**Background**

Service crews in wafer fabs exchange pumps, valves and power supplies of up to 230 kg on process tools that stand close together. Lifting them by hand is not allowed, and overhead cranes cannot get in. A firm that builds cleanroom handling equipment wants a battery-powered lift cart with a reaching arm, worked by one person. It expects to build 40 a year.

**Goals**

- Lift 230 kg to 1900 mm at the tool face, and reach down to 800 mm or lower, with the full stroke in under a minute.
- Place the load at least 400 mm ahead of anything on which the cart stands, and at least 75 degrees to either side. The arm must stay where it is left.
- Resist tipping by a factor of 1.3 with the full load anywhere in reach. A forgotten step must not tip it.
- Drive at 600 mm/s empty, 250 mm/s loaded with the tool face under 1000 mm, and 100 mm/s above that.
- Make 50 full lifts on one charge.
- With a flat battery, let the load be lowered and the cart be pushed by hand.

**Constraints**

- Doors: 900 mm wide, 2350 mm high. Raised floor, level: 850 kg for cart and load together.
- 24 V, with 600 W of drives in all; charging from 100 to 240 V.
- Existing end tools fit two 25 H8 holes, 105 mm apart.
- Dry cleanroom, IP20. Surfaces are wiped with alcohol daily, and grease stays behind seals.
- No single switch fault may start a motion or defeat the emergency stop.
- Build cost: 20,000 euros at most.
- The maker has milling, turning, welding, sheet-metal work, printing and an electronics bench. Its suppliers cast, mould, extrude, forge, grind, harden, plate and anodise, and sell standard drive parts.

---

## What 230 kg does at the end of an arm

I measure y forward from the rear panel and x from the middle. The load weighs 230 × 9.81 = 2256 N.

The front castors pivot at y = 748. At the worst angle their twin wheels reach 748 + √(117.5² + 54²) = 877 mm. With the shoulder at y = 480, links of 395, 270 and 205 mm put the tool at y = 1350, which is 473 mm ahead of the wheels. The load then bends the shoulder with 2256 × 0.87 = 1.96 kN m.

The cart is budgeted at 290 kg without ballast. Adding up its plates gives nearer 308 kg, so I count on that.

## Keeping it upright

The worst forward case has the castors trailing, with their axles at y = 693. The load tips the cart with 2256 × 0.657 = 1482 N m.

| Question | Option | Result |
|---|---|---|
| Forward | 269 kg of steel at the rear | 577 kg × 9.81 × 0.449 m = 2.54 kN m; factor 1.7. Chosen |
| | Longer legs, no ballast | A factor of 1.3 needs the axles at y = 832; the castors then swing out to 1016, leaving 334 mm of reach. Fails |
| | A load limiter alone | It cannot stop a hand that swings the arm outward |
| Sideways | Fixed wide track | Wheels at x = 488 make the cart wider than the 900 mm door |
| | Sliding outriggers | 768 mm wide stowed, 1048 mm set. Chosen |
| Lift | Chain | One broken chain drops the load, so it needs a second |
| | Ball screw | Takes a safety nut and a brake. Chosen |

Of that steel, 205 kg lie under the batteries. With these alone, the drive wheel and floor locks pressing down would leave each rear castor about 100 N under the straight arm. They would lift at (1482 + 2 × 100 × 0.71) / 1482 = 1.1 times the load. For 1.3 the rear needs another 303 N m, or 303 / (9.81 × 0.506) = 61 kg beside the cabinet. Three 20 mm plates stand there on each side of the deck, screwed to the side plates. They weigh 64 kg in all and add 318 N m.

On stowed outriggers, with the castors turned in to x = 219, the cart restores at most 577 × 9.81 × 0.219 = 1.24 kN m. A sideways arm asks for 1.47 kN m, so on its castors alone it would tip. I don't count on the stowed outrigger wheels, which bear only once it leans.

A sprung bolt therefore locks the shoulder straight ahead until both outriggers are out and pinned. Two more bolts hold the outriggers out until the shoulder is locked again. A push of 500 N at the tool puts 500 × 0.87 / 0.056 = 7.8 kN on the 16 mm shoulder bolt, or 39 MPa in shear and 7800 × 6 / 402 = 116 MPa in bending.

## An arm that folds into itself

Motors in three joints would cost money and put cables along the arm. The cost aim decides for an arm swung by hand.

Each link lies between the two bars of the one before it, so the arm folds inward. This also spreads the bearings most where the moment is greatest:

| Joint | Bending | Bearing spacing | Radial force on each bearing |
|---|---|---|---|
| Shoulder | 1.96 kN m | 335 mm | 5.9 kN |
| Elbow | 1.07 kN m | 231 mm | 4.6 kN |
| Wrist | 0.46 kN m | 109 mm | 4.2 kN |

The forces are close enough for one size, a 40 mm taper roller bearing, at all three.

Bronze thrust washers drag with an estimated 20 N m. That holds the loaded straight arm on a floor about 1 % out of level (20 / 1963). Pins fix every joint at steps of 30 degrees. The two bars of a link have no web between them, so square keys on the shafts keep them from scissoring.

## Lift and mast

Load, carriage and arm come to about 290 kg, or 2.8 kN at the nut. A 300 W motor at 3000 rpm, a 10:1 worm gearbox and a 32 × 5 screw give 25 mm/s and a rated 7.5 kN. A 400 W motor would bring all drives to 654 W, which is over the limit. The stroke of 1194 mm takes 48 s.

The upper limit switch trips 2 mm before its buffer, and the loaded arm sags. If one bar of each link bore the whole load, the links would bend by 2256 × (395³ + 270³) / (3 × 72000 × 530000) + 0.3 = 1.9 mm. The mast's side plates tilt the tool down by another 2256 × 1020² × 1392 / (69000 × 54 × 10⁶) = 0.9 mm. A buffer at 1900 mm would thus stop the tool face about 5 mm short, so it stands at 1910 mm. The 5 mm left over are for the carriage plate, which bends between the rails and is not in these sums.

The screw hangs from its top bearings, so the length that carries the load is in tension and cannot buckle. Its foot bearing floats. A spring-applied brake holds the load, since a ball screw runs back.

Two rails carry four guide blocks, 309 mm apart in height. With the arm straight, each block takes 2256 × 1.02 / 0.309 / 2 = 3.7 kN from the load, against a rating of 32.7 kN.

The mast is a 15 mm plate between two 12 mm side plates. At the raised carriage's lower blocks the side plates are about 255 mm deep, and alone they would see 2256 × 1020 / (2 × 12 × 255² / 6) = 9 MPa from the load.

## Driving and pushing

One sprung wheel under the deck drives. Rolling at 2 %, the loaded cart needs 807 × 9.81 × 0.02 = 158 N. The 200 W gear motor gives 14 N m / 0.075 m = 187 N rated and 400 N at its peak. I count on 420 N of grip.

At 100 rpm the 150 mm wheel could run 785 mm/s, so the controller's presets set the three speeds. A foot pedal folds a crank over its dead centre and lifts the wheel for hand pushing. Two electric floor locks hold the parked cart. They need power to rise, so with a flat battery a 6 mm hexagon key, still to be added to the parts list, goes through a hole in each skirt and winds the foot up. That takes nine turns at 450 × 3 / (2π × 0.3) = 716 N mm, or 0.7 N m.

## Pieces for forty carts a year

Forty a year does not repay patterns or moulds. Bolted plate also keeps the cost down, because most pieces need only a cutter or laser and a drilling jig.

| Pieces | Material | Process and what it asks |
|---|---|---|
| Deck, legs, skirts, mast and side plates, carriage | aluminium 6061-T6 | Routed from plate; dowels locate the main joints |
| Shelves, console frame, bay walls, front and rear plates | aluminium 6061-T6 | Laser-cut flat outlines, drilled in jigs, most also tapped |
| Outrigger bars, saddles | aluminium 6061-T6 | Milled or routed, anodised for sliding |
| Lugs, blocks, nut bracket, top bar | aluminium 6061-T6 | Milled, with bored or drilled seats |
| Link bars, tip link, clamp caps, lock cap | aluminium 7075-T6 | Milled; bearing and seal seats of a bar in one set-up |
| Panels, tray, straps, guard | aluminium 5052-H32 | Mostly laser-cut, some bent; straps bent from flat bar |
| Pivot shafts, castor stems | stainless steel 420 | Turned, hardened, ground |
| Axles and cross rods | stainless steel 304 | Turned, tapped at both ends |
| Ballast under the batteries | mild steel S235 | Laser-cut, zinc-plated |
| Side weights | stainless steel 304 | Laser-cut, countersunk, edges broken; left bare, since they are wiped |
| Thrust washers; link slider | phosphor bronze; acetal | Turned; milled |
| Window pane | PC | Routed |

Screw, rails, bearings, gear motors, wheels, floor locks, solenoid bolts and controls are bought.

## Power, leads and stopping

Raising fifty times takes 50 × 48 s × 16 A = 11 Ah. Even if lowering took as much, two 12 V, 40 Ah batteries in series would cover it. They stand on the ballast.

Leads pass the deck and mast in rubber bushes. An energy chain takes three cables to the carriage, and none runs along the arm.

An interlock board reads the buttons and limit switches, and commands both motor controllers. A separate safety relay opens both contactors and both brake leads on a stop or a mismatch. For lowering without power, a knob pulls the lift brake's lever through a cable, and a resistor slows the motor.

## Building and reaching it again

1. Lift motor, mast, rail bars and rails go on the deck, then the screw with its nut bracket, and the top bar.
2. Ballast, batteries, electrics, side plates and shelves follow.
3. Legs, skirts, drive, outriggers and castors go on below.
4. The arm is built from the tip inward, joined to the carriage, and hung on the guide blocks.
5. Console, panels, handles and side weights close it.

For service, five screws free a rear door, which swings down and bares the electrics.

## Check against the brief

| Target | Verdict |
|---|---|
| 230 kg to 1900 mm; down to 800 mm | Down: met, 718 mm. Up: not shown yet. 1908 mm where the limit switch trips, less about 3 mm of sag in arm and mast, leaves 5 mm for the carriage plate's bending, which has to be worked out before release. The whole sag is to be tested |
| Stroke under 60 s | Met: 48 s |
| 400 mm ahead; 75 degrees | Met: 473 mm with the castors at their worst angle; 90 degrees on set outriggers |
| Arm stays put | Pinned: missed under a 500 N push at the tool. It puts 500 × 0.87 / 0.048 = 9.1 kN on the 8 mm shoulder pin and bends it across the 14 mm gap with 9100 × 7 / 50 = 1270 MPa; hardened 17-4PH yields at about 1170. The pin must be thicker. Unpinned: to be tested |
| Tipping factor 1.3 | Forward 1.7 by weight, and the rear castors lift at (1482 + 142 + 318) / 1482 = 1.3; sideways on set outriggers an estimated 1.5 or more. To be tested |
| Forgotten step | Interlocked; to be tested |
| 600, 250 and 100 mm/s | Within the drive's range; to be tested loaded |
| 50 lifts | Lifting and lowering take at most 22 of 40 Ah. Not shown with driving, controls and the capacity lost to high current and age; these have to be added up |
| Flat battery | Lowering: provided, to be tested. Pushing: provided once the hexagon key is added, with 0.7 N m on it to wind up each floor lock that is down; to be tested. Set outriggers stay out until their bolts have power again, so the cart must be charged a little where it stands before it can pass a door. That stays open: the bolts need a hand release that works only with the shoulder locked |
| Doors | Met with outriggers stowed: 768 mm wide, about 810 with castors swung outward; 2104 mm high, about 2135 with the arm raised |
| 850 kg | By estimate 807 kg. That leaves only 43 kg to spare, so the finished cart must be weighed |
| 24 V, 600 W; mains charging | 24 V and charging from 100 to 240 V: met. 600 W: met; lift, travel, floor locks and locking bolts take 300 + 200 + 30 + 24 = 554 W |
| End tools | Met: two 25 H8 holes, 105 mm apart |
| Cleanroom, IP20 | IP20 and wiping: to be tested. Grease: missed, since the screw and rails run open behind wipers, which leave a film on them, and the arm's greased thrust washers lie outside the lip seals. Covers must close in screw and rails without shortening the stroke; their room has to be worked out. The washers need seals of their own or a dry lining |
| Single fault | Not shown for travel: the safety relay reads no second contact of the thumb switches, so they need one, or the board's logic must be proved to catch a stuck switch. The rest is to be tested |
| 20,000 euros | Not costed; the hand-swung arm, hand-set outriggers and bolted plate serve it. Parts and labour must be priced before release |

The trade-offs are plain. Ballast is nearly half of the empty cart. Outrigger wheels hang 3 mm clear so that they slide out freely and let the cart steer, so the cart leans slightly before they bear. With the load above 1000 mm it may creep only on set outriggers, 1048 mm wide, and so cannot pass a door. The model below still lacks the covers round screw and rails, the cure for the thrust washers, the thicker pin, the bolts' hand release and the hexagon key. It cannot be released before these are in it and a stuck thumb switch is shown to be caught.

design.py (build123d, millimetres) builds the pieces and their assembly, and ends with product, the parts list, where each made piece names the folder of its shop programs. Its other words: bodies: what moves as one, the first standing still; joins: how the copies of a body hold; joints: a tree, each at 0 in the pose drawn; stops: copies that meet at the end of a range; loops: pins that close a linkage; couples: gears, screws, belts and cables; followers: pushed along until they touch; rolls: how it runs on the floor; springs: their two ends; cables: drawn only; order: each copy with the way it comes from, and how far; show: about six seconds of the product at work; along: threaded on before the wire is fixed; slings: cloth or cord fast to two bodies; yearly: how many are made in a year; spec: the ratings, loads, sizes and flows of such a product; drives: what moves each axis; tools: tool points with their payload; unit: two parts of one bought reducer or screw. Part 1 of 6:

FILE: design.py
"""Wafer-fab lift cart: a fixed mast, a ball-screw carriage and a folding three-link arm, 230 kg to 1900 mm.

x runs to the operator's right, y forward along the arm, z up; the origin is on the floor under the rear panel.
Counterweights of 205 kg under the batteries and 64 kg beside the cabinet let it carry 230 kg at any reach on set outriggers: on the straight arm 2540 N m restore against 1480. Every joint pins at each 30 degrees.
A load limiter weighs load and moment. Over the rating it sounds, and stops raising and travel; it stops lowering when the arm lands on something.
Until both outriggers are set its sideways rating is 1100 N m, and a sprung bolt locks the shoulder straight ahead. Two more bolts keep set outriggers out until the shoulder is locked again.
It works on level floors. At a friction of 0.6 the braked drive wheel grips with 420 N; two floor locks add 540 N, and keep the parked cart from slewing.
Travel is 600 mm/s empty and 250 mm/s loaded with the tool face under 1000 mm; above that it is 100 mm/s, and only on set outriggers.
"""

import math
from functools import cache
from typing import NamedTuple

from build123d import *


# ---------------------------------------------------------------- sizes: chassis
DECK_HALF, DECK_L, DECK_T, DECK_TOP, DECK_R = 315, 520, 25, 260, 38
DECK_Z = DECK_TOP - DECK_T
EDGE_R, ARM_EDGE_R = 3, 2  # rounded plate edges
LEAD_IN = 0.5
STEM_X, STEM_YS = 274, (38, 748)
LEG_W, LEG_Z = 62, 180
LEG_IN, LEG_OUT = STEM_X - LEG_W / 2, STEM_X + LEG_W / 2
SKIRT_T, SKIRT_Z, SKIRT_END, SKIRT_SCREW_Z = 10, 25, 768, 202
SKIRT_FOOT, ARCH_R = (183, 612), 88
REAR_T, REAR_FOOT, BRIDGE_Z = 10, 133, 49
BAY_X, BAY_T, BAY_END, BAY_Z = 118.5, 15, 255, 70  # walls of the drive bay
FRONT_Y, FRONT_T, FRONT_Z = 503, 12, 120  # plate under the deck's front edge
DECK_WAY, WAY_D = (219, 246), 26  # cable holes
FRAME_DOWEL, FRAME_DOWEL_PLAY = (6, 16), 0.2  # pressed into deck or mast, they hold the next plate in place for its screws
FAR_DOWEL_PLAY = 0.8  # the upper sockets of rail bars and side plates take up the tolerance of their long pitch

WHEEL_D, AXLE_D, TRAIL = 125, 20, 55
AXLE_Z = WHEEL_D / 2
FORK_W, FORK_Z, FORK_T, FORK_FRONT, CHEEK_T, BOSS_R = 112, 133, 20, 28, 10, 22
FORK_TOP = FORK_Z + FORK_T
TWIN_W, SINGLE_W, WHEEL_PLAY, WHEEL_CROWN = 52, 40, 0.4, 150  # the crown lets a loaded castor swivel
SPIGOT_D, SPIGOT_H, SPIGOT_PLAY, COLLAR_D, STEM_SHOULDER_D = 30, 6, 0.04, 50, 31
STEM_SEAT_Z, STEM_GUIDE_Z, STEM_TAKE_UP = 181, 211, 0.3  # two opposed taper roller bearings in the leg
STEM_HOLE_D, STEM_CAP_H, STEM_CAP_T, STEM_CAP_TIGHT = 45, 7, 1.5, 0.8  # hole in the deck over a rear stem
CONE_TIGHT, CUP_TIGHT, GUIDE_TIGHT, RING_TIGHT = 0.025, 0.03, 0.012, 0.01  # n6 and P7 for taper rollers, m5 for a cone that is adjusted, K7 for the others

OUTRIGGER_Y, OUTRIGGER_W, OUTRIGGER_H, OUTRIGGER_Z = 425, 60, 50, 135
OUTRIGGER_ROOT, OUTRIGGER_END, OUTRIGGER_CHEEK_T, OUTRIGGER_PLAY = 2, 384, 12, 0.3
OUTRIGGER_TRAVEL, OUTRIGGER_PIN, OUTRIGGER_HOLE_D = 140, (12, 140), 14  # the hole is wide enough for the tolerance of the end stops
OUTRIGGER_AXLE_Z = AXLE_Z + 3  # its wheel slides out and steers clear of the floor, and bears only when the cart leans
STOWED_RISE = 25  # a stowed outrigger's pin stands this much higher, on the floor of a blind hole
OUTRIGGER_WAY = (OUTRIGGER_W + 2 * OUTRIGGER_PLAY, OUTRIGGER_H + 2 * OUTRIGGER_PLAY, EDGE_R + OUTRIGGER_PLAY)
OUTRIGGER_GAP = SINGLE_W + 3
OUTRIGGER_WHEEL_X = DECK_HALF + OUTRIGGER_CHEEK_T + OUTRIGGER_GAP / 2
SADDLE_X, SADDLE_T, SADDLE_WALL, SADDLE_EAR = 165, 20, 20, 70
OUTRIGGER_LOCK_AT, OUTRIGGER_LOCK_HOLE = (SADDLE_X + SADDLE_T / 2, 18), (12, 9)  # off the bar's middle, so that the pin's hole passes the bolt; the pin keeps the bolt free in its own hole
SWITCH_PLATE_T, SWITCH_PLATE_HALF, SWITCH_PLATE_ZS, PIN_SENSOR_Z = 10, 55, (112, 215), 124
LOCK_Y, LOCK_BODY, LOCK_FLANGE, LOCK_BOLT = 560, (56, 56, 135), (56, 96, 8), 38  # a floor lock under each leg, behind the skirt
LOCK_FOOT_D, LOCK_PAD_T, LOCK_DISC_T, LOCK_ROD, LOCK_STROKE = 50, 10, 5, (20, 60), 27
LOCK_FORCE, LOCK_LEAD_X, LOCK_LEAD_Z = 450, 210, 120  # newtons of each sprung foot, and the way of its lead
LOCK_KEY, LOCK_KEY_Z, LOCK_KEY_WAY = 6, 150, 12  # with no power, a hexagon key through this hole in the skirt winds the foot up

# ---------------------------------------------------------------- sizes: travel drive and pedal, as (y, z)
SWING_PIVOT, SWING_IN, SWING_T = (-27, 84), 26, 12
LUG_IN, LUG_T = SWING_IN + SWING_T + 1.5, 16  # 1 for the flange of a bush, and 0.5 of end float
DRIVE_AXLE, DRIVE_WHEEL_D, DRIVE_WHEEL_W, DRIVE_SHAFT_D = (160, 75), 150, 48, 20
DRIVE_BOX, DRIVE_BOLTS, DRIVE_OFFSET, DRIVE_MOTOR_D, DRIVE_MOTOR_L, DRIVE_BRAKE_L = (70, 96), 28, 37, 68, 127, 37
ROD_D, BUSH_D, ROD_PLAY = 16, 18, 0.05
ROD_BUSH, PEDAL_BUSH, PEDAL_SHOULDER = (ROD_D, BUSH_D, 12, 24), (12, 14, 17, 20), 25  # bore, outside, length, flange
LIFT_LINK_HALF = SWING_IN - 1.1  # leaves room for the flanges of its bushes
SPRING_YS, SPRING_D, SPRING_WIRE, SPRING_COILS, SPRING_FREE, SPRING_POCKET = (268, 318), 44, 4, 11, 180, 4  # 3.6 N/mm each: 890 N on the wheel
SEAT_Y, SEAT_Z, SEAT_T = (240, 346), 110, 18
SPRING_Z = SEAT_Z + SEAT_T - SPRING_POCKET
SPRING_FITTED = DECK_Z + SPRING_POCKET - SPRING_Z
# Crank and link fold over their dead centre 2 degrees before the pedal's stop: under 300 N raises the wheel 8 mm, the springs hold it there, and a toe lifts the pedal off again.
PEDAL_PIVOT, CRANK_PIN, LINK_PIN = (27, 208), (116, 181), (93, 204)
LINK_SLOT, SLIDER, SLIDER_PLAY = 14, (30, 20), 0.2  # lost motion in the link, and length and width of its slider: the floor lifts the wheel 15 mm and leaves the pedal at rest
PEDAL_IN, PEDAL_T, PEDAL_SLOPE, PEDAL_SWING, PEDAL_HALF = LUG_IN + LUG_T + 1, 10, 21, 20, 17
TREAD_AT, TREAD_W, TREAD_T, TREAD_SLOPE = (-126, 114), 46, 16, 5  # 25 degrees when it is down
BLOCK_IN, BLOCK_W, BLOCK_L, BLOCK_ZS, BLOCK_SCREW_ZS = PEDAL_IN + PEDAL_T + 1.2, 23.6, 38, (146, 233), (173, 225)
TONGUE_Z, PEDAL_SENSOR_AT = 165, (36, 158)
LATCH_Y, LATCH_L, LATCH_W = -14, 27, 20
PLUNGER_D, PLUNGER_L, PLUNGER_BALL, PLUNGER_STROKE, LATCH_MARGIN = 12, 22, 8, 2.5, 3.2
LATCH_TRAVEL = PLUNGER_STROKE - (BLOCK_IN - PEDAL_IN - PEDAL_T)
DETENT_D = 5  # the ball rests in this hole of the right link while the pedal is up
DETENT_DEPTH = round((PLUNGER_BALL - math.sqrt(PLUNGER_BALL**2 - DETENT_D**2)) / 2, 2)

# ---------------------------------------------------------------- sizes: mast and lift
MAST_HALF, MAST_Y, MAST_T, MAST_TOP = 238, 265, 15, 2100
MAST_FRONT = MAST_Y + MAST_T
SIDE_T, SIDE_DEPTH = 12, 310
SIDE_CURVE = [(0, 1200), (14, 1425), (57, 1650), (130, 1875), (238, MAST_TOP)]  # the rear edge, as (y, z)
SIDE_OUT = MAST_HALF + SIDE_T
WINDOW_HALF, WINDOW_ZS, WINDOW_R, PANE_T, PANE_LAP = 140, (1525, 1967), 40, 3, 20
RAIL_X, RAIL_Y, RAIL_ZS, RAIL_PITCH, RAIL_HOLES = 221, 342, (275, 2025), 60, 29
RAIL_W, RAIL_H, GUIDE_H, GUIDE_W, GUIDE_L, GUIDE_HOLES = 23, 22, 40, 48, 104.6, (35, 50)  # size 25 profile rail, long blocks
RAIL_BAR_W, RAIL_SHOULDER, RAIL_PLAY = 30, 3, 0.1
TOP_BAR_Z, TOP_BAR_T, TOP_BAR_FRONT, TOP_BAR_R = 2026, 36, 355, 50
TOP_BAR_TOP = TOP_BAR_Z + TOP_BAR_T
HOUSING_R, HOUSING_H, HOUSING_END, HOUSING_YS = 49, 42, 105, (-40, 22)
HOUSING_POCKET = 26
SCREW_X, SCREW_Y = 70, 330
SCREW_D, SCREW_LEAD, JOURNAL_D, DRIVE_END_D = 32, 5, 25, 20
NUT_D, NUT_L, NUT_FLANGE_D, NUT_FLANGE_T, NUT_FLATS, NUT_PCD, SAFETY_NUT_L = 50, 40, 80, 12, 62, 65, 26  # 32 x 5 flanged ball nut
SCREW_NUT = (38, 14, 32)  # outside, height, nose
COUNTER_BODY, COUNTER_GAP = (28, 16, 10), 1  # it counts the slots of that nut, which run through the nut's whole height
COUNTER_X = SCREW_NUT[0] / 2 + COUNTER_GAP + COUNTER_BODY[0] / 2
NUT_BORE, NUT_POCKET, CELL_H = NUT_D + 2, 7, 24  # the nut finds its own place in this bore, and is tightened at the top of the stroke
FOOT_BEARING_Z, FOOT_BLOCK, RETAINER_AT = 475, (90, 88, 20), 25
COUPLING_Z, COUPLING_D, COUPLING_HUB, COUPLING_JAW, COUPLING_FLOAT = 380, 55, 25, 16, 2
GEARBOX_HALF, GEARBOX_H, WORM_OFFSET, WORM_Z = 48, 112, 50, 66
MOTOR_D, MOTOR_FROM, MOTOR_L, BRAKE_D, BRAKE_L = 110, 65, 130, 130, 65
RELEASE_D, RELEASE_L, RELEASE_EYE, RELEASE_LEAN = 8, 45, 100, 20  # release lever of the lift brake, and the radius at which its cable pulls
RELEASE_FROM, RELEASE_LUG = BRAKE_L - 12, (16, 6, 3)  # place of the lever; width, thickness and place of the lug for the cable's sheath
GUARD_Z, GUARD_H, GUARD_W, GUARD_DEPTH, GUARD_T = 418, 101, 94, 89, 1.5
STOP_X, STOP_BLOCK, STOP_WAY_Y, STOP_SENSOR_Y, STOP_BUFFER_Y = 179, (34, 82, 32), 7, 66, 44
STOP_RIB = (26, 15)  # depth and height of the metal stop, which the bracket meets after 5 mm of buffer and 1 mm before the switch
CLIP_ZS, CLIP_T, CLIP_SCREW_X = (990, 1310, 1630), 2, 12  # cable clips between the stops
BUFFER_D, BUFFER_H = 20, 20
CHAIN_X, CHAIN_W, CHAIN_H, CHAIN_ZS, CHAIN_END_L, CHAIN_WALL = -22, 36, 25, (1120, 1265), 40, 3  # energy chain of radius 38, and its brackets on mast and carriage
BRAKE_WAY, MOTOR_WAY, SENSOR_WAY, CHAIN_WAY, COUNTER_WAY = (-150, 520), (-62, 520), (150, 590), (CHAIN_X, 1175), (88, 0)  # cable holes
LOW_SWITCH_AT, LOW_BRACKET, LOW_BRACKET_T = (-179, 780), (40, 72, 20), 3  # span, height and width

CARRIAGE_Y, CARRIAGE_T, CARRIAGE_HALF, CARRIAGE_ZS = RAIL_Y + GUIDE_H, 20, 250, (1165, 1555)
CARRIAGE_FACE = CARRIAGE_Y + CARRIAGE_T
GUIDE_ZS = (1203, 1512)
CARRIAGE_NOTCH = (194, 75)  # leaves 100 mm for a hand over the lift motor
LIMITER_AT, LIMITER = (-100, 1385), (94, 100, 45)  # the black box on the carriage's back
LOOM_X, LOOM_ZS, LOOM_TOP = 10, (1345, 1455), (-35, 1485)  # clips that hold the sensors' leads on the carriage's back
BOLT_CLIP_AT = (26, 1255)  # clip of the shoulder lock's lead
STRAIN_AT, STRAIN_SENSOR, STRAIN_BOLT = (85, 1275), (70, 18, 8), 26  # their sum gives the forward moment, their difference the sideways one
BRACKET_XS, BRACKET_Y, BRACKET_Z, BRACKET_T = (22, 194), 294, 1435, 50
LIFT_HEIGHT, LIFT_DOWN, PAYLOAD_KG = 1910, 745, 230  # the height at the upper buffer: 2 mm for the limit switch and 8 for the loaded arm's sag
LIFT_RATED = 7500  # newtons at the nut: 300 W through worm and screw at 25 mm/s; the limiter stops it at 3000, the controller at 4200
DOWEL_D, DOWEL_L, DOWEL_FIT = 8, 24, 0.02  # tight by this in the carriage, and free by it in lug and bracket

# ---------------------------------------------------------------- sizes: arm
BAR_R, BAR_T, TIP_R = 58, 38, 33
SHOULDER_Y, FIRST_L, SECOND_L, TIP_L = 480, 395, 270, 205
ELBOW_Y = SHOULDER_Y + FIRST_L
WRIST_Y = ELBOW_Y + SECOND_L
LUG_FACES, FIRST_FACES, SECOND_FACES, TIP_Z = (1331, 1611), (1383, 1559), (1453, 1507), 1461  # the facing sides of each pair of bars
LIFT_UP = LIFT_HEIGHT - TIP_Z
SHOULDER_SWING, FOLD = 90, 180
TOOL_D, TOOL_PITCH = 25, 105
SHAFT_D, SHAFT_COLLAR_D, PIVOT_D, SEAL_D, SEAL_T = 56, 60, 40, 52, 7
PIVOT_TIGHT, RELIEF = 0.015, (2, 0.3)  # m5 on the journals; width and depth of the reliefs at the collar
PIVOT_SEAT, THRUST_D, THRUST_T, SHIELD_T = 20, 74, 6, 1
DRAG_RING, DRAG_SEAT = (65, 5), 4  # bore and cord of the O-ring in each shoulder lug, and the depth of its seat
SHIM = (14, 39, 0.5)  # peeled to set the upper bearing of a pivot
CAGE_ROOM, SEALING_T = (61, 4.5), 0.3  # shoulder bore and free depth behind a 32008's cup
CAP_D, CAP_T, CAP_BOSS_D, CAP_BOSS_H = 66, 8, 50, 1.5
PIVOT_NUT_D, PIVOT_NUT_H, FINE_PITCH = 58, 22, 1.5
CLAMP_X, CLAMP_GAP, CLAMP_SEAT, CLAMP_NOTCH = 40, 1, 22, 21
CLAMP_WASHER = (20, 2)  # captive under each head; two screws at 50 kN each hold 1150 N m, and keep the wrist's seat shut to 630 N m of bending
ARM_KEY, KEY_FLOOR, KEY_PLAY = (18, 34), 17.5, 0.04  # square keys keep the two bars of a link from scissoring under a folded load
INDEX_R, INDEX_ANGLES, ARM_PIN, PIN_PLAY = 48, (-60, -30, 0, 30, 60), (8, 75), 0.2
SHOULDER_LOCK_R, SHOULDER_LOCK_HOLE = 56, (18, 10)  # behind the shoulder's axis; the arm's pin keeps the bolt free in this hole
LOCK_CAP_R, LOCK_CAP_T, LOCK_CAP_RELIEF = 72, 50, THRUST_D + 3  # the shoulder's lower clamp cap reaches round the thrust washer, to 2 mm from the lug
CATCH_ANGLES, CATCH_DEPTH = (-30, 30), 31  # blind holes in the inner link; with one more in its clamp cap they give every 30 degrees
WRIST_HEAD = (20, 10)  # flat, so that it passes under the first link
PIN_OUT, PIN_FREE = 140, 45  # how far a lock pin comes right out, and how far it frees its joint

# ---------------------------------------------------------------- sizes: cabinet, handles, controls
CONSOLE_Z, PANEL_T, SHELF_T, PANEL_GAP = 1300, 3, 12, 0.5
FRAME_Z, UPPER_SHELF_Z, LOWER_SHELF_Z = CONSOLE_Z - PANEL_T - SHELF_T, 934, 666
FRAME_WINDOW, SHELF_WINDOW = (208, 40, 237), (128, 212, 45, 215)
CROSS_BAR, DOOR_BAR_Z = (20, 25), 910
HINGE_BAR_Z = LOWER_SHELF_Z - CROSS_BAR[1] / 2
SEAMS, PANEL_FOOT = (669, 926), 238
PANEL_XS = (-204, -102, 0, 102, 204)
HINGE_L, HINGE_W, HINGE_T, HINGE_KNUCKLE, HINGE_HOLES = 450, 54, 1.2, 6, SEAMS[0] - HINGE_BAR_Z
HINGE_AXIS = HINGE_KNUCKLE / 2 + 0.1
DOOR_SWING, INLET_Z, FINGER_Z, FINGER_D = 90, 1240, 882, 20
STAY_X, STAY_W, STAY_T, STAY_STUD_Z, STAY_LOOP_Z, STAY_END = -180, 20, 1.2, 880, 742, 10  # webbing that holds the open door level
STUD, EARTH_STUD, STUD_TIGHT = (4, 12, 5.9), (5, 15, 6.5), 0.08  # thread, length and head of the flush studs in door and upper panel
EARTH_STUD_AT = (45, 1200)
PULL_AT, PULL_FOOT, PULL_BRACKET, PULL_T, PULL_BOLTS = (MOTOR_WAY[0], 70, 703), 50, (40, 45), 3, (10, 11)  # emergency lowering knob behind the door, and its bracket
HANDLE_T, HANDLE_ZS, HANDLE_FRONT, HANDLE_BOLT_Y, HANDLE_BOLT_ZS = 15, (1244, 1299), 93, 71, (1184, 1277)
GRIP_TOP, GRIP_LEAN, GRIP_L, GRIP_D, GRIP_END_D, GRIP_HEAD, GRIP_COLLAR = (-73, 1319), 9, 266, 40, 50, 78, 52
GRIP_SLOT_Y, GRIP_SLOT_FROM, GRIP_SLOT_W, GRIP_BOLT = 20.5, 16, HANDLE_T + 0.1, 30
GRIP_SWITCH, GRIP_FLAT, GRIP_FLAT_L = 60, 22, 36  # the switch turns on this flat as it is screwed in, and is set upright with threadlocker
GRIP_BORE, GRIP_THREAD = 214, 14
GRIP_GLAND_AT, PENDANT_GLAND_AT, STOP_AT, PENDANT_AT = (74, 1021), (235, 1021), (148, 1230), (214, 1268)
STOP_BOLTS, PANEL_NUT_H, PENDANT_EYE = [(24, -24), (-24, 24)], 3, 14
GAUGE_AT, KEY_AT, MODE_AT, ISOLATOR_AT = (6, 205), (162, 88), (45, 85), (-97, 85)
FUSES_AT = [(69 + 31 * k, 205) for k in range(5)]
LAMPS_AT = {"green": (68, 62), "white": (-25, 85), "red": (-175, 85)}
ISOLATOR_PLATE, ISOLATOR_BOLTS, ISOLATOR_DEPTH = (68, 5), 27, 62

WEIGHT_HALF, WEIGHT_YS, WEIGHT_T, WEIGHTS = MAST_HALF - 2, (6, 263), 20, 10  # steel plates of the counterweight
WEIGHT_NOTCH, BED_FRONT, WEIGHT_BOLT = 17, 250, (220, 110)  # the bed on top of them is shorter, and clears the screws of the bearing block
SIDE_WEIGHTS, SIDE_WEIGHT, SIDE_WEIGHT_AT, SIDE_WEIGHT_BOLT = 3, (246, 280), (187, DECK_TOP + 140), (75, 90)  # plates on each side of the cabinet; they leave the rear stem caps free
BED_TOP = DECK_TOP + (WEIGHTS + 1) * WEIGHT_T
BATTERY, BATTERY_X, BATTERY_Y, BATTERY_POSTS = (197, 165, 170), 98.75, 127, (72, 55)
TRAY_T, TRAY_L, TRAY_LIP, STRAP_W, HAT_FOOT = 2, 226, 25, 40, 24
PAD_T, PAD_SQUEEZE, STRAP_PAD_LEG, TRAY_PAD = 6, 2, 60, (150, 20)  # foam in straps and tray takes up the batteries' tolerance
PAD_GAP = PAD_T - PAD_SQUEEZE
GEAR_PLATE, GEAR_T, GEAR_PLATE_Z, GEAR_STANDOFF = (410, 232), 5, 806, 10  # plate of the electrics
GEAR_Y = MAST_Y - GEAR_STANDOFF - GEAR_T
STRAP_SPAN, STRAP_H, TRAY_HALF = BATTERY[1] + 2 * PAD_GAP, BATTERY[2] + PAD_GAP, BATTERY_X + BATTERY[0] / 2 + PAD_GAP + TRAY_T
DEVICE_EAR, DEVICE_BASE = 6, 3
CONTROLLER, CONTACTOR, SAFETY_RELAY, STRIP, MAIN_FUSE, CHARGER = (104, 76, 36), (50, 66, 55), (45, 76, 60), (96, 24, 18), (70, 22, 20), (190, 110, 60)
LIFT_CONTROLLER_AT, TRAVEL_CONTROLLER_AT, CONTACTOR_AT = (-135, 748), (135, 748), (34, 748)
SAFETY_RELAY_AT, STRIP_AT, MAIN_FUSE_AT, BOARD_AT, CHARGER_AT, EARTH_AT = (-166, 858), (135, 884), (130, 843), (-29, 862), (0, 170), (60, 60)
CHARGE_FUSE_AT = (130, 808)
RESISTOR, RESISTOR_AT = (50, 28, 16), (-60, 60)
BOARD, BOARD_T, BOARD_STANDOFF, POLE_PITCH = (200, 90), 1.6, 10, 5.08
BOARD_HOLES = [(x, y) for x in (-90, 0, 90) for y in (-24, 24)]
BOARD_ROWS = {  # screw terminals along the upper and the lower edge, with their poles
    36: {"supply": 2, "left grip": 2, "red lamp": 2, "white lamp": 2, "charger": 2, "limiter": 6, "green lamp": 2, "mode": 2, "key": 2, "counter": 2, "right grip": 2, "pendant": 7},
    -36: {"safety relay": 6, "lift controller": 4, "low switch": 2, "pedal": 2, "left outrigger": 2, "floor locks": 6, "right outrigger": 2, "upper limit": 3, "lower limit": 3, "travel controller": 5},
}
TERMINAL_GAP = 2


def terminal_row(y, row):
    """(x, y, poles) of each terminal, side by side about the board's middle."""
    widths = [poles * POLE_PITCH + TERMINAL_GAP for poles in row.values()]
    return {name: (round(sum(widths[:k]) + (widths[k] - sum(widths)) / 2, 1), y, poles) for k, (name, poles) in enumerate(row.items())}


TERMINALS = {name: terminal for y, row in BOARD_ROWS.items() for name, terminal in terminal_row(y, row).items()}
TERMINALS["bolts"] = (BOARD[0] / 2 - 9, 0, 6)  # on the right edge, for the shoulder lock and both outrigger locks

# ---------------------------------------------------------------- sizes: standard parts
PITCH = {3: 0.5, 4: 0.7, 5: 0.8, 6: 1, 8: 1.25, 10: 1.5, 12: 1.75}
CLEARANCE = {3: 3.4, 4: 4.5, 5: 5.5, 6: 6.6, 8: 9, 10: 11, 12: 13.5}
COUNTERBORE = {6: 11, 8: 15, 10: 18}
CAP_HEAD = {3: 5.5, 4: 7, 5: 8.5, 6: 10, 8: 13, 10: 16, 12: 18}
SOCKET = {3: 2, 4: 2.5, 5: 3, 6: 4, 8: 5, 10: 6, 12: 8}
CAP, SUNK, BUTTON = "ISO4762", "ISO10642", "ISO7380"
SUNK_HEAD, SUNK_SEAT = 2.24, 2.26  # head and countersink, in diameters
SENSOR_D, SENSOR_L, SENSOR_PITCH = 12, 40, 1  # M12 x 1 proximity switch
LIMIT_D, LIMIT_L = 18, 55  # M18 x 1 flush proximity switch: it trips 2 mm before the buffer is touched
LIMIT_SETBACK, SENSOR_GAP = 6, 2  # a limit switch behind its buffer's face, the others from their targets; set by their threads
GLAND_D, GLAND_H = 20, 22  # M20 x 1.5
POST_H, TAG_L = 5, 6  # terminals of the boxed and of the panel devices
LUG_SHEET, TOOTHED_T = 1, 0.6


class Shoulder(NamedTuple):
    """A shoulder screw to ISO 7379."""
    d: float
    length: float
    thread: int
    thread_length: float
    head: float
    head_height: float


PEDAL_PIN, HOOK_PIN = Shoulder(12, PEDAL_SHOULDER, 10, 16, 18, 9), Shoulder(8, 30, 6, 11, 13, 5.5)
SHOULDER_PLAY = 0.04


class ShotBolt(NamedTuple):
    """A solenoid bolt with a threaded nose: its spring shoots it, its coil withdraws it. Withdrawn, the tip lies at reach from the body."""
    d: float
    stroke: float
    reach: float
    thread: int
    pitch: float
    nose: float
    body: float
    length: float
    flats: float
    watts: float
    newtons: float


SHOULDER_BOLT, OUTRIGGER_BOLT = ShotBolt(16, 10, BAR_T, 24, 1.5, 8, 40, 60, 24, 10, 6), ShotBolt(8, 8, 19, 12, 1, 18, 36, 55, 24, 7, 5)
BOLT_INSIDE, BOLT_HEXAGON = 25, 8  # a withdrawn bolt's length in its body, and the height of the hexagon on the body's tail


class Taper(NamedTuple):
    """A taper roller bearing: bore, outside, widths, rollers, and the cone on which they run."""
    bore: float
    outside: float
    width: float
    cone_width: float
    cup_width: float
    roller: float
    rollers: int
    angle: float
    lean: float
    apex: float
    reach: float


B32008 = Taper(40, 68, 19, 19, 14.5, 6.6, 22, 13.86, 12.36, -114.3, 126.16)
B32005 = Taper(25, 47, 15, 15, 11.5, 5.3, 19, 16, 14, -65.9, 75.2)
B32004 = Taper(20, 42, 15, 15, 12, 5.2, 16, 14, 12, -66.3, 75)
B6004, B6205 = (20, 27, 42, 12), (25, 33.6, 52, 15)  # bore, over the inner ring, outside, width; a 7205 and an NU205 have the sizes of a 6205
SEAT_32004, SEAT_32005, SEAT_32008 = (round(bearing.outside - CUP_TIGHT, 2) for bearing in (B32004, B32005, B32008))
SEAT_6004, SEAT_6205 = (round(bearing[2] - RING_TIGHT, 2) for bearing in (B6004, B6205))
STEM_SPACER = (37, B32004.outside - 0.2, STEM_GUIDE_Z - STEM_SEAT_Z - B32005.width)  # between the two cups of a castor
SPACER_RELIEF = (40, 3.5)  # room for the lower cage

# ---------------------------------------------------------------- places
UP, DOWN, RIGHT, LEFT, FRONT, REAR = (0, 0, 1), (0, 0, -1), (1, 0, 0), (-1, 0, 0), (0, 1, 0), (0, -1, 0)
HANDS = (1, -1)  # right, left
LOW, HIGH = (Align.CENTER, Align.CENTER, Align.MIN), (Align.CENTER, Align.CENTER, Align.MAX)


def facing(point, way):
    """A place at the point whose z axis looks that way."""
    return Plane(point, x_dir=FRONT if way[0] else RIGHT, z_dir=way).location


def lengthwise(x, y=0, z=0):
    """Place of an upright plate drawn in (y, z), its thickness running to the right."""
    return facing((x, y, z), RIGHT)


def crosswise(y, x=0, z=0):
    """Place of an upright plate drawn in (x, z), its thickness running to the rear."""
    return facing((x, y, z), REAR)


def turned(point, about, angle):
    a, u, v = math.radians(angle), point[0] - about[0], point[1] - about[1]
    return about[0] + u * math.cos(a) - v * math.sin(a), about[1] + u * math.sin(a) + v * math.cos(a)


def on_pedal(along, across, pressed=0):
    """(y, z) of a point measured from the tread's middle along the pedal link."""
    return turned(turned((TREAD_AT[0] + along, TREAD_AT[1] + across), TREAD_AT, PEDAL_SLOPE), PEDAL_PIVOT, pressed)


def on_tread(along):
    return turned((TREAD_AT[0] + along, TREAD_AT[1]), TREAD_AT, TREAD_SLOPE)


def pressed_edge(y, across):
    """Height at y of a line along the pedal link when the pedal is down."""
    start = on_pedal(0, across, PEDAL_SWING)
    return start[1] + (y - start[0]) * math.tan(math.radians(PEDAL_SLOPE + PEDAL_SWING))


def pair(y, faces):
    """Places of the upper and the lower bar of a link; the lower lies upside down."""
    return [Pos(0, y, faces[1]), Pos(0, y, faces[0]) * Rot(0, 180, 0)]


PEDAL_STOP_Z = pressed_edge(0, -PEDAL_HALF)
LATCH_Z = round(pressed_edge(LATCH_Y, PEDAL_HALF + LATCH_MARGIN), 1)
DECK = Pos(0, 0, DECK_Z)
LEGS = [Pos(hand * STEM_X, 0, LEG_Z) for hand in HANDS]
SKIRTS = [lengthwise(hand * LEG_OUT) for hand in HANDS]
REAR_PLATE, FRONT_PLATE = crosswise(REAR_T), crosswise(FRONT_Y + FRONT_T / 2, z=FRONT_Z)
BAY_WALLS = [lengthwise(hand * BAY_X - BAY_T / 2) for hand in HANDS]
CASTORS = [Pos(hand * STEM_X, y, 0) for y in STEM_YS for hand in HANDS]
FLOOR_LOCKS = [Pos(hand * STEM_X, LOCK_Y, LEG_Z) for hand in HANDS]
OUTRIGGERS = [Pos(0, OUTRIGGER_Y, 0) * Rot(0, 0, angle) for angle in (0, 180)]
OUTRIGGER_BAR, SADDLE, SWITCH_PLATE = Pos(0, 0, OUTRIGGER_Z), lengthwise(SADDLE_X), lengthwise(LEG_IN - SWITCH_PLATE_T)
OUTRIGGER_LOCKS = [rigger * facing((*OUTRIGGER_LOCK_AT, OUTRIGGER_Z - SADDLE_WALL), DOWN) for rigger in OUTRIGGERS]
OUTRIGGER_CHEEKS = [facing((OUTRIGGER_WHEEL_X, 0, OUTRIGGER_AXLE_Z), RIGHT) * Rot(0, angle, 0) * Pos(0, 0, OUTRIGGER_GAP / 2) for angle in (0, 180)]
PIVOT_LUGS, SWING_PLATES, PEDAL_LINKS, PEDAL_BLOCKS = ([lengthwise(hand * x) for hand in HANDS] for x in (LUG_IN, SWING_IN, PEDAL_IN, BLOCK_IN))
SPRING_SEAT, TREAD = Pos(0, SEAT_Y[0], SEAT_Z), Pos(0, *TREAD_AT) * Rot(TREAD_SLOPE, 0, 0)
TRAVEL_MOTOR = lengthwise(SWING_IN + SWING_T, *DRIVE_AXLE)
LIFT_LINK_L = math.dist(CRANK_PIN, LINK_PIN)
LIFT_LINK = lengthwise(0, *LINK_PIN) * Rot(0, 0, math.degrees(math.atan2(CRANK_PIN[1] - LINK_PIN[1], CRANK_PIN[0] - LINK_PIN[0])))
MAST = crosswise(MAST_FRONT, z=DECK_TOP)
SIDES = [lengthwise(hand * MAST_HALF, z=DECK_TOP) for hand in HANDS]
RAIL_BARS = [facing((hand * RAIL_X, MAST_FRONT, DECK_TOP), FRONT) * Rot(0, 0, -90) for hand in HANDS]
RAILS = [facing((hand * RAIL_X, RAIL_Y, sum(RAIL_ZS) / 2), FRONT) for hand in HANDS]
GUIDES = [facing((hand * RAIL_X, RAIL_Y, z), FRONT) for z in GUIDE_ZS for hand in HANDS]
SCREW_AXIS = Pos(SCREW_X, SCREW_Y, 0)
TOP_BAR, TOP_HOUSING, LIFT_MOTOR, NUT_BRACKET = (SCREW_AXIS * Pos(0, 0, z) for z in (TOP_BAR_Z, TOP_BAR_TOP, DECK_TOP, BRACKET_Z))
BEARING_BLOCK = SCREW_AXIS * Pos(0, 0, FOOT_BEARING_Z + B6205[3] - FOOT_BLOCK[2])
BALL_NUT = NUT_BRACKET * Pos(0, 0, -CELL_H)
STOPS = [Pos(STOP_X, MAST_FRONT, BRACKET_Z - LIFT_DOWN - BUFFER_H), Pos(STOP_X, MAST_FRONT, BRACKET_Z + BRACKET_T + LIFT_UP + BUFFER_H) * Rot(0, 180, 0)]
PANE = crosswise(MAST_FRONT + PANE_T, z=sum(WINDOW_ZS) / 2)
GUARD = facing((SCREW_X, MAST_FRONT, GUARD_Z), FRONT)
CARRIAGE = crosswise(CARRIAGE_FACE, z=CARRIAGE_ZS[0])
LOAD_LIMITER, LOW_HAT = crosswise(CARRIAGE_Y, *LIMITER_AT), facing((LOW_SWITCH_AT[0], MAST_FRONT, LOW_SWITCH_AT[1]), FRONT) * Rot(0, 0, 90)
STRAIN_SENSORS = [crosswise(CARRIAGE_Y, hand * STRAIN_AT[0], STRAIN_AT[1]) for hand in HANDS]
SHOULDER_LUGS, FIRST_BARS, SECOND_BARS = pair(SHOULDER_Y, LUG_FACES), pair(SHOULDER_Y, FIRST_FACES), pair(ELBOW_Y, SECOND_FACES)
SHOULDER_LOCK = SHOULDER_LUGS[1] * Pos(0, -SHOULDER_LOCK_R, BAR_T)
TIP = Pos(0, WRIST_Y, TIP_Z)
CLAMPS = [*FIRST_BARS, *SECOND_BARS, TIP]
EYES = [*SHOULDER_LUGS, *pair(ELBOW_Y, FIRST_FACES), *pair(WRIST_Y, SECOND_FACES)]  # bearing eyes, upper and lower for each pivot
SHAFTS = [Pos(0, y, faces[0]) for y, faces in ((SHOULDER_Y, LUG_FACES), (ELBOW_Y, FIRST_FACES), (WRIST_Y, SECOND_FACES))]
CONE_BACK = BAR_T - PIVOT_SEAT + B32008.width
RING_BACK = CONE_BACK + SEALING_T
ARM_KEYS = [bar * Pos(0, 0, ARM_KEY[1] / 2) for bar in CLAMPS[:4]]
CONSOLE, CONSOLE_FRAME, UPPER_SHELF, LOWER_SHELF = (Pos(0, 0, z) for z in (CONSOLE_Z - PANEL_T, FRAME_Z, UPPER_SHELF_Z, LOWER_SHELF_Z))
CROSS_BARS = [Pos(0, PANEL_T, z) for z in (HINGE_BAR_Z, DOOR_BAR_Z)]
LOWER_PANEL, DOOR, UPPER_PANEL = (crosswise(PANEL_T, z=z) for z in (PANEL_FOOT, *SEAMS))
HANDLES = [lengthwise(hand * SIDE_OUT) for hand in HANDS]
GRIPS = [Pos(hand * (SIDE_OUT + HANDLE_T / 2), *GRIP_TOP) * Rot(-GRIP_LEAN, 0, 0) for hand in HANDS]
WEIGHT_PLATES, BED = [Pos(0, 0, DECK_TOP + k * WEIGHT_T) for k in range(WEIGHTS)], Pos(0, 0, BED_TOP - WEIGHT_T)
SIDE_WEIGHT_PLATES = [facing((hand * (SIDE_OUT + k * WEIGHT_T), *SIDE_WEIGHT_AT), (hand, 0, 0)) for k in range(SIDE_WEIGHTS) for hand in HANDS]
TRAY = Pos(0, BATTERY_Y, BED_TOP)
BATTERIES = [Pos(hand * BATTERY_X, BATTERY_Y, BED_TOP + TRAY_T) for hand in HANDS]
STRAPS = [battery * Rot(0, 0, 90) for battery in BATTERIES]
ELECTRICS = crosswise(GEAR_Y + GEAR_T, z=GEAR_PLATE_Z)
LIFT_CONTROLLER, TRAVEL_CONTROLLER, RELAY, TERMINAL_STRIP, FUSE_BLOCK = (crosswise(GEAR_Y, *at) for at in (LIFT_CONTROLLER_AT, TRAVEL_CONTROLLER_AT, SAFETY_RELAY_AT, STRIP_AT, MAIN_FUSE_AT))
CONTACTORS = [crosswise(GEAR_Y, -hand * CONTACTOR_AT[0], CONTACTOR_AT[1]) * Rot(0, 0, -90 * hand) for hand in HANDS]
CHARGE_FUSE = crosswise(GEAR_Y, *CHARGE_FUSE_AT)
INTERLOCK = crosswise(GEAR_Y - BOARD_STANDOFF, *BOARD_AT)
BATTERY_CHARGER, LOWERING_RESISTOR = (Pos(*at, UPPER_SHELF_Z + SHELF_T) for at in (CHARGER_AT, RESISTOR_AT))
PULL_KNOB, PULL_HOLDER = facing(PULL_AT, REAR), Pos(PULL_AT[0], PULL_AT[1] - PULL_FOOT, LOWER_SHELF_Z + SHELF_T) * Rot(0, 0, 90)
ISOLATOR, GAUGE, KEY_SWITCH, MODE_SWITCH = (Pos(*at, CONSOLE_Z) for at in (ISOLATOR_AT, GAUGE_AT, KEY_AT, MODE_AT))
FUSE_HOLDERS = [Pos(*at, CONSOLE_Z) for at in FUSES_AT]
LAMPS = {colour: Pos(*at, CONSOLE_Z) for colour, at in LAMPS_AT.items()}
INLET, STOP_BUTTON, PENDANT = crosswise(0, z=INLET_Z), lengthwise(SIDE_OUT, *STOP_AT), lengthwise(SIDE_OUT, *PENDANT_AT)
HOOK = PENDANT * Pos(0, (PENDANT_EYE - HOOK_PIN.d + SHOULDER_PLAY) / 2, 0)
DECK_WAYS = [Pos(hand * DECK_WAY[0], DECK_WAY[1], DECK_TOP) for hand in HANDS]
MAST_WAYS = [crosswise(MAST_Y, *way) for way in (BRAKE_WAY, MOTOR_WAY, SENSOR_WAY, CHAIN_WAY)]
MAST_CLIPS = [facing((STOP_X, MAST_FRONT, z), FRONT) for z in CLIP_ZS]
DECK_CLIPS = [rigger * facing((LOCK_LEAD_X, 0, DECK_Z), DOWN) for rigger in OUTRIGGERS]
CARRIAGE_CLIPS = [*[crosswise(CARRIAGE_Y, LOOM_X, z) * Rot(0, 0, 180) for z in LOOM_ZS], crosswise(CARRIAGE_Y, *LOOM_TOP) * Rot(0, 0, 90), crosswise(CARRIAGE_Y, *BOLT_CLIP_AT)]
CLIPS = [*MAST_CLIPS, *DECK_CLIPS, *CARRIAGE_CLIPS]
CHAIN_ENDS = [facing((CHAIN_X, MAST_FRONT, CHAIN_ZS[0]), FRONT), crosswise(CARRIAGE_Y, CHAIN_X, CHAIN_ZS[1])]
GLANDS = [*[grip * facing((0, 0, -GRIP_L), DOWN) for grip in GRIPS], *[facing((hand * SIDE_OUT, *GRIP_GLAND_AT), (hand, 0, 0)) for hand in HANDS], lengthwise(SIDE_OUT, *PENDANT_GLAND_AT)]
THUMB_SWITCHES = [grip * facing((0, -GRIP_FLAT, -GRIP_SWITCH), REAR) for grip in GRIPS]
SENSORS = [  # the sensing face at the origin, the lead at -z
    *[stop * Pos(0, STOP_SENSOR_Y, BUFFER_H - LIMIT_SETBACK) for stop in STOPS],
    *[rigger * lengthwise(STEM_X - OUTRIGGER_PIN[0] / 2 - SENSOR_GAP, 0, PIN_SENSOR_Z) for rigger in OUTRIGGERS],  # sees the tip of a pin that has dropped through the set bar, else air
    lengthwise(-BLOCK_IN - 1, *PEDAL_SENSOR_AT),
    LOW_HAT * Pos(0, 0, CARRIAGE_Y - MAST_FRONT - SENSOR_GAP),  # sees the back of the lowered carriage
]
LIMIT_NUTS = [stop * facing((0, STOP_SENSOR_Y, 0), DOWN) for stop in STOPS]
SENSOR_NUTS = [  # on the faces that they lock against
    *[rigger * facing((LEG_IN, 0, PIN_SENSOR_Z), LEFT) for rigger in OUTRIGGERS],
    lengthwise(-BLOCK_IN - BLOCK_W, *PEDAL_SENSOR_AT),
    LOW_HAT * Pos(0, 0, LOW_BRACKET[1]),
    LOW_HAT * facing((0, 0, LOW_BRACKET[1] + LOW_BRACKET_T), DOWN),
]
COUNTER = TOP_HOUSING * Pos(COUNTER_X, 0, 0)
BUFFERS = [*[stop * Pos(0, STOP_BUFFER_Y, 0) for stop in STOPS], *[facing((hand * 170, CARRIAGE_FACE, FIRST_FACES[0] - BAR_T / 2), FRONT) for hand in HANDS]]
DOWELS = [  # pressed into the carriage, sliding in lug or bracket; the middle at the joint face, z pointing out of the carriage
    *[lug * facing((hand * 14, CARRIAGE_FACE - SHOULDER_Y, BAR_T / 2), FRONT) for lug in SHOULDER_LUGS for hand in HANDS],
    *[facing((x, CARRIAGE_Y, BRACKET_Z + 14), REAR) for x in (SCREW_X, 152)],
]
DECK_DOWELS = [  # for the mast, then for the legs; z points out of the deck
    *[facing((hand * 115, MAST_Y + MAST_T / 2, DECK_TOP), UP) for hand in HANDS],
    *[facing((hand * STEM_X, y, DECK_Z), DOWN) for hand in HANDS for y in (160, 390)],
]
BAR_DOWELS = [facing((hand * RAIL_X, MAST_FRONT, z), FRONT) for hand in HANDS for z in (437, 1877)]
SIDE_DOWELS = [facing((hand * MAST_HALF, MAST_Y + MAST_T / 2, z), (hand, 0, 0)) for hand in HANDS for z in (730, 1930)]
MAST_DOWELS = [*BAR_DOWELS, *[stop * facing((hand * 11.5, 0, -20), FRONT) for stop in STOPS for hand in HANDS], *SIDE_DOWELS]


# ---------------------------------------------------------------- screws
class Screws(NamedTuple):
    """Screws of one job. A seat lies on the outer face with z looking out; grip is the way from there to the tapped piece.

    All but those of panels, door and console go in with threadlocker.
    """
    kind: str
    d: int
    length: int
    grip: float
    seats: list
    sunk: float = 0


def seats(points, way, on=(Location(),)):
    return [place * facing(point, way) for place in on for point in points]


def both_sides(x, points, on=(Location(),)):
    """Seats on the right and on the left face, x from the middle, at the points (y, z)."""
    return [place * facing((hand * x, y, z), (hand, 0, 0)) for place in on for hand in HANDS for y, z in points]


def square(a, b):
    return [(i * a, j * b) for i in HANDS for j in HANDS]


def ears(size, on):
    return seats([(hand * (size[0] / 2 + DEVICE_EAR), 0, DEVICE_BASE) for hand in HANDS], UP, on)


BLOCK_X = BLOCK_IN + 12
DECK_SCREWS = Screws(SUNK, 12, 50, DECK_T, seats([(hand * STEM_X, 95 + 130 * k, DECK_TOP) for hand in HANDS for k in range(4)], UP))
SKIRT_SCREWS = Screws(SUNK, 8, 20, SKIRT_T, both_sides(DECK_HALF, [(y, SKIRT_SCREW_Z) for y in (64, 202, 350, 497, 595, 724)]))
BAY_SCREWS = Screws(SUNK, 8, 45, DECK_T, seats([(hand * BAY_X, y, DECK_TOP) for hand in HANDS for y in (60, 145, 230)], UP))
REAR_SCREWS = Screws(SUNK, 8, 25, REAR_T, seats([(hand * BAY_X, 0, z) for hand in HANDS for z in (89, SKIRT_SCREW_Z)], REAR))
FRONT_SCREWS = Screws(SUNK, 6, 40, DECK_T, seats([(x, FRONT_Y, DECK_TOP) for x in (-208, 0, 208)], UP))
CHEEK_SCREWS = Screws(SUNK, 6, 25, CHEEK_T, both_sides(FORK_W / 2 + CHEEK_T, [(y, FORK_Z + FORK_T / 2) for y in (12, -64)], CASTORS))
AXLE_SCREWS = Screws(SUNK, 8, 25, CHEEK_T, both_sides(FORK_W / 2 + CHEEK_T, [(-TRAIL, AXLE_Z)], CASTORS))
SPIGOT_SCREWS = Screws(SUNK, 12, 35, FORK_T - SPIGOT_H, seats([(0, 0, FORK_Z)], DOWN, CASTORS))
STEM_TOP = STEM_GUIDE_Z + B32004.width - STEM_TAKE_UP  # the washer bears on the upper cone, and its screw takes up the play
STEM_SCREWS = Screws(BUTTON, 8, 16, 2 + STEM_TAKE_UP, seats([(0, 0, STEM_TOP + STEM_TAKE_UP + 2)], UP, CASTORS))
SADDLE_SCREWS = Screws(CAP, 8, 35, SADDLE_WALL, seats([(SADDLE_X + SADDLE_T / 2, hand * (SADDLE_EAR - 10), DECK_Z - SADDLE_WALL) for hand in HANDS], DOWN, OUTRIGGERS))
OUTRIGGER_SCREWS = Screws(CAP, 6, 40, OUTRIGGER_H, seats([(OUTRIGGER_WHEEL_X + x, y, OUTRIGGER_Z + OUTRIGGER_H) for x, y in square((OUTRIGGER_GAP + OUTRIGGER_CHEEK_T) / 2, 17)], UP, OUTRIGGERS), 24)
OUTRIGGER_AXLE_SCREWS = Screws(SUNK, 8, 25, OUTRIGGER_CHEEK_T, [rigger * cheek * Pos(0, 0, OUTRIGGER_CHEEK_T) for rigger in OUTRIGGERS for cheek in OUTRIGGER_CHEEKS])

STOP_SCREWS = Screws(CAP, 8, 16, 0, seats([(SADDLE_X - OUTRIGGER_TRAVEL - CAP_HEAD[8] / 2, 0, OUTRIGGER_Z)], DOWN, OUTRIGGERS))
SWITCH_PLATE_SCREWS = Screws(CAP, 6, 20, SWITCH_PLATE_T, seats([(LEG_IN - SWITCH_PLATE_T, hand * (SWITCH_PLATE_HALF - 11), SKIRT_SCREW_Z) for hand in HANDS], LEFT, OUTRIGGERS))
LOCK_SCREWS = Screws(CAP, 8, 25, LOCK_FLANGE[2], seats([(0, hand * LOCK_BOLT, -LOCK_FLANGE[2]) for hand in HANDS], DOWN, FLOOR_LOCKS))
LUG_SCREWS = Screws(CAP, 8, 25, REAR_T, seats([(hand * (LUG_IN + LUG_T / 2 + 0.5), REAR_T, z) for hand in HANDS for z in (58, 98)], FRONT))
SWING_PIN_SCREWS = Screws(SUNK, 8, 30, LUG_T, both_sides(LUG_IN + LUG_T, [SWING_PIVOT]))
LINK_PIN_SCREWS = Screws(SUNK, 8, 25, SWING_T, both_sides(SWING_IN + SWING_T, [LINK_PIN]))
CRANK_PIN_SCREWS = Screws(SUNK, 8, 25, PEDAL_T, both_sides(PEDAL_IN + PEDAL_T, [CRANK_PIN]))
SEAT_SCREWS = Screws(SUNK, 6, 25, SWING_T, both_sides(SWING_IN + SWING_T, [(y, SEAT_Z + 7) for y in (SEAT_Y[0] + 10, sum(SPRING_YS) / 2, SEAT_Y[1] - 10)]))
TREAD_SCREWS = Screws(SUNK, 6, 25, PEDAL_T, both_sides(PEDAL_IN + PEDAL_T, [on_tread(hand * 12) for hand in HANDS]))
TRAVEL_MOTOR_SCREWS = Screws(SUNK, 6, 25, SWING_T, seats([(y, z, -SWING_T) for y, z in square(DRIVE_BOLTS, DRIVE_BOLTS)], DOWN, [TRAVEL_MOTOR]))
WHEEL_SCREW = Screws(BUTTON, 8, 16, 2.2, seats([(-SWING_IN - SWING_T - 2, *DRIVE_AXLE)], LEFT))
BLOCK_SCREWS = Screws(SUNK, 6, 20, REAR_T, seats([(-BLOCK_X, 0, z) for z in BLOCK_SCREW_ZS], REAR))
LATCH_SCREWS = Screws(CAP, 6, 40, LATCH_L + REAR_T, seats([(BLOCK_X, -LATCH_L, z) for z in BLOCK_SCREW_ZS], REAR), 7)
MAST_FOOT_SCREWS = Screws(SUNK, 8, 45, DECK_T, seats([(x, MAST_Y + MAST_T / 2, DECK_Z) for x in (-170, -60, 60, 170)], DOWN))
BAR_FOOT_SCREWS = Screws(SUNK, 12, 55, DECK_T, seats([(hand * RAIL_X, (MAST_FRONT + RAIL_Y) / 2, DECK_Z) for hand in HANDS], DOWN))
SIDE_FOOT_SCREWS = Screws(SUNK, 6, 40, DECK_T, seats([(hand * (MAST_HALF + SIDE_T / 2), y, DECK_Z) for hand in HANDS for y in (20, 70, 135, 200)], DOWN))
GEARBOX_BOLTS = [(x, y + 20) for x, y in square(35, 50)]
GEARBOX_SCREWS = Screws(SUNK, 8, 40, DECK_T, seats([(x, y, -DECK_T) for x, y in GEARBOX_BOLTS], DOWN, [LIFT_MOTOR]))
SIDE_SCREWS = Screws(SUNK, 8, 30, SIDE_T, both_sides(SIDE_OUT, [(MAST_Y + MAST_T / 2, 280 + 300 * k) for k in range(7)]))
RAIL_BAR_SCREWS = Screws(SUNK, 10, 40, MAST_T, seats([(hand * RAIL_X, MAST_Y, 317 + 4 * RAIL_PITCH * k) for hand in HANDS for k in range(8)], REAR))
TOP_BAR_SCREWS = Screws(SUNK, 10, 40, MAST_T, seats([(x, MAST_Y, TOP_BAR_Z + TOP_BAR_T / 2) for x in (-RAIL_X, -130, 0, 130, RAIL_X)], REAR))
RAIL_SCREWS = Screws(CAP, 6, 25, RAIL_H, seats([(0, (k - (RAIL_HOLES - 1) / 2) * RAIL_PITCH, RAIL_H) for k in range(RAIL_HOLES)], UP, RAILS), 9)
HOUSING_SCREWS = Screws(CAP, 6, 45, HOUSING_H, seats([(x, y, HOUSING_H) for x, y in square(27, 27)], UP, [TOP_HOUSING]), 8)
COUNTER_SCREWS = Screws(CAP, 3, 16, COUNTER_BODY[2], seats([(x, 0, COUNTER_BODY[2]) for x in (0, 9)], UP, [COUNTER]))
BEARING_BLOCK_SCREWS = Screws(CAP, 8, 30, MAST_T, seats([(SCREW_X + hand * 35, MAST_Y, BEARING_BLOCK.position.Z + FOOT_BLOCK[2] / 2) for hand in HANDS], REAR))
RETAINER_SCREWS = Screws(BUTTON, 8, 16, 2, seats([(hand * RETAINER_AT, hand * RETAINER_AT, FOOT_BLOCK[2] + 2) for hand in HANDS], UP, [BEARING_BLOCK]))
STOP_BLOCK_SCREWS = Screws(CAP, 6, 35, STOP_RIB[0], seats([(hand * 11.5, STOP_RIB[0], 8.5) for hand in HANDS], FRONT, STOPS))
LOW_BRACKET_SCREWS = Screws(BUTTON, 5, 12, LOW_BRACKET_T, seats([(hand * (LOW_BRACKET[0] / 2 + 18), 0, LOW_BRACKET_T) for hand in HANDS], UP, [LOW_HAT]))
PANE_SCREWS = Screws(BUTTON, 4, 10, PANE_T, seats([*[(hand * (WINDOW_HALF + 12), y, 0) for hand in HANDS for y in (-134, 0, 134)], *[(0, hand * (WINDOW_ZS[1] - WINDOW_ZS[0] + 20) / 2, 0) for hand in HANDS]], DOWN, [PANE]))
CLIP_SCREWS = Screws(BUTTON, 4, 10, CLIP_T, seats([(CLIP_SCREW_X, 0, CLIP_T)], UP, CLIPS))
CHAIN_SCREWS = Screws(BUTTON, 4, 10, CHAIN_WALL, seats([(0, hand * CHAIN_END_L / 4, CHAIN_WALL) for hand in HANDS], UP, CHAIN_ENDS))
GUARD_SCREWS = Screws(BUTTON, 4, 8, GUARD_T, seats([(x, y, GUARD_T) for x, y in square(GUARD_W / 2 + 16, 28)], UP, [GUARD]))
GUIDE_SCREWS = Screws(CAP, 6, 20, CARRIAGE_T, seats([(x, y, GUIDE_H + CARRIAGE_T) for x, y in square(GUIDE_HOLES[0] / 2, GUIDE_HOLES[1] / 2)], UP, GUIDES), 7)
BRACKET_SCREWS = Screws(CAP, 10, 25, CARRIAGE_T, seats([(x, CARRIAGE_FACE, BRACKET_Z + 36) for x in (40, 100, 135, 170)], FRONT), 11)
NUT_BOLTS = [turned((NUT_PCD / 2, 0), (0, 0), angle) for angle in (0, 45, 135, 180, 225, 315)]
NUT_SCREWS = Screws(CAP, 8, 40, 2 * NUT_FLANGE_T, seats([(x, y, -2 * NUT_FLANGE_T) for x, y in NUT_BOLTS], DOWN, [BALL_NUT]))
CELL_BOLTS = square(*turned((NUT_PCD / 2, 0), (0, 0), 22.5))
CELL_SCREWS = Screws(CAP, 6, 55, BRACKET_T - NUT_POCKET, seats([(x, y, BRACKET_T - NUT_POCKET) for x, y in CELL_BOLTS], UP, [NUT_BRACKET]))
LIMITER_SCREWS = Screws(BUTTON, 4, 10, DEVICE_BASE, ears(LIMITER, [LOAD_LIMITER]))
STRAIN_SCREWS = Screws(CAP, 6, 16, STRAIN_SENSOR[2], seats([(hand * STRAIN_BOLT, 0, STRAIN_SENSOR[2]) for hand in HANDS], UP, STRAIN_SENSORS))
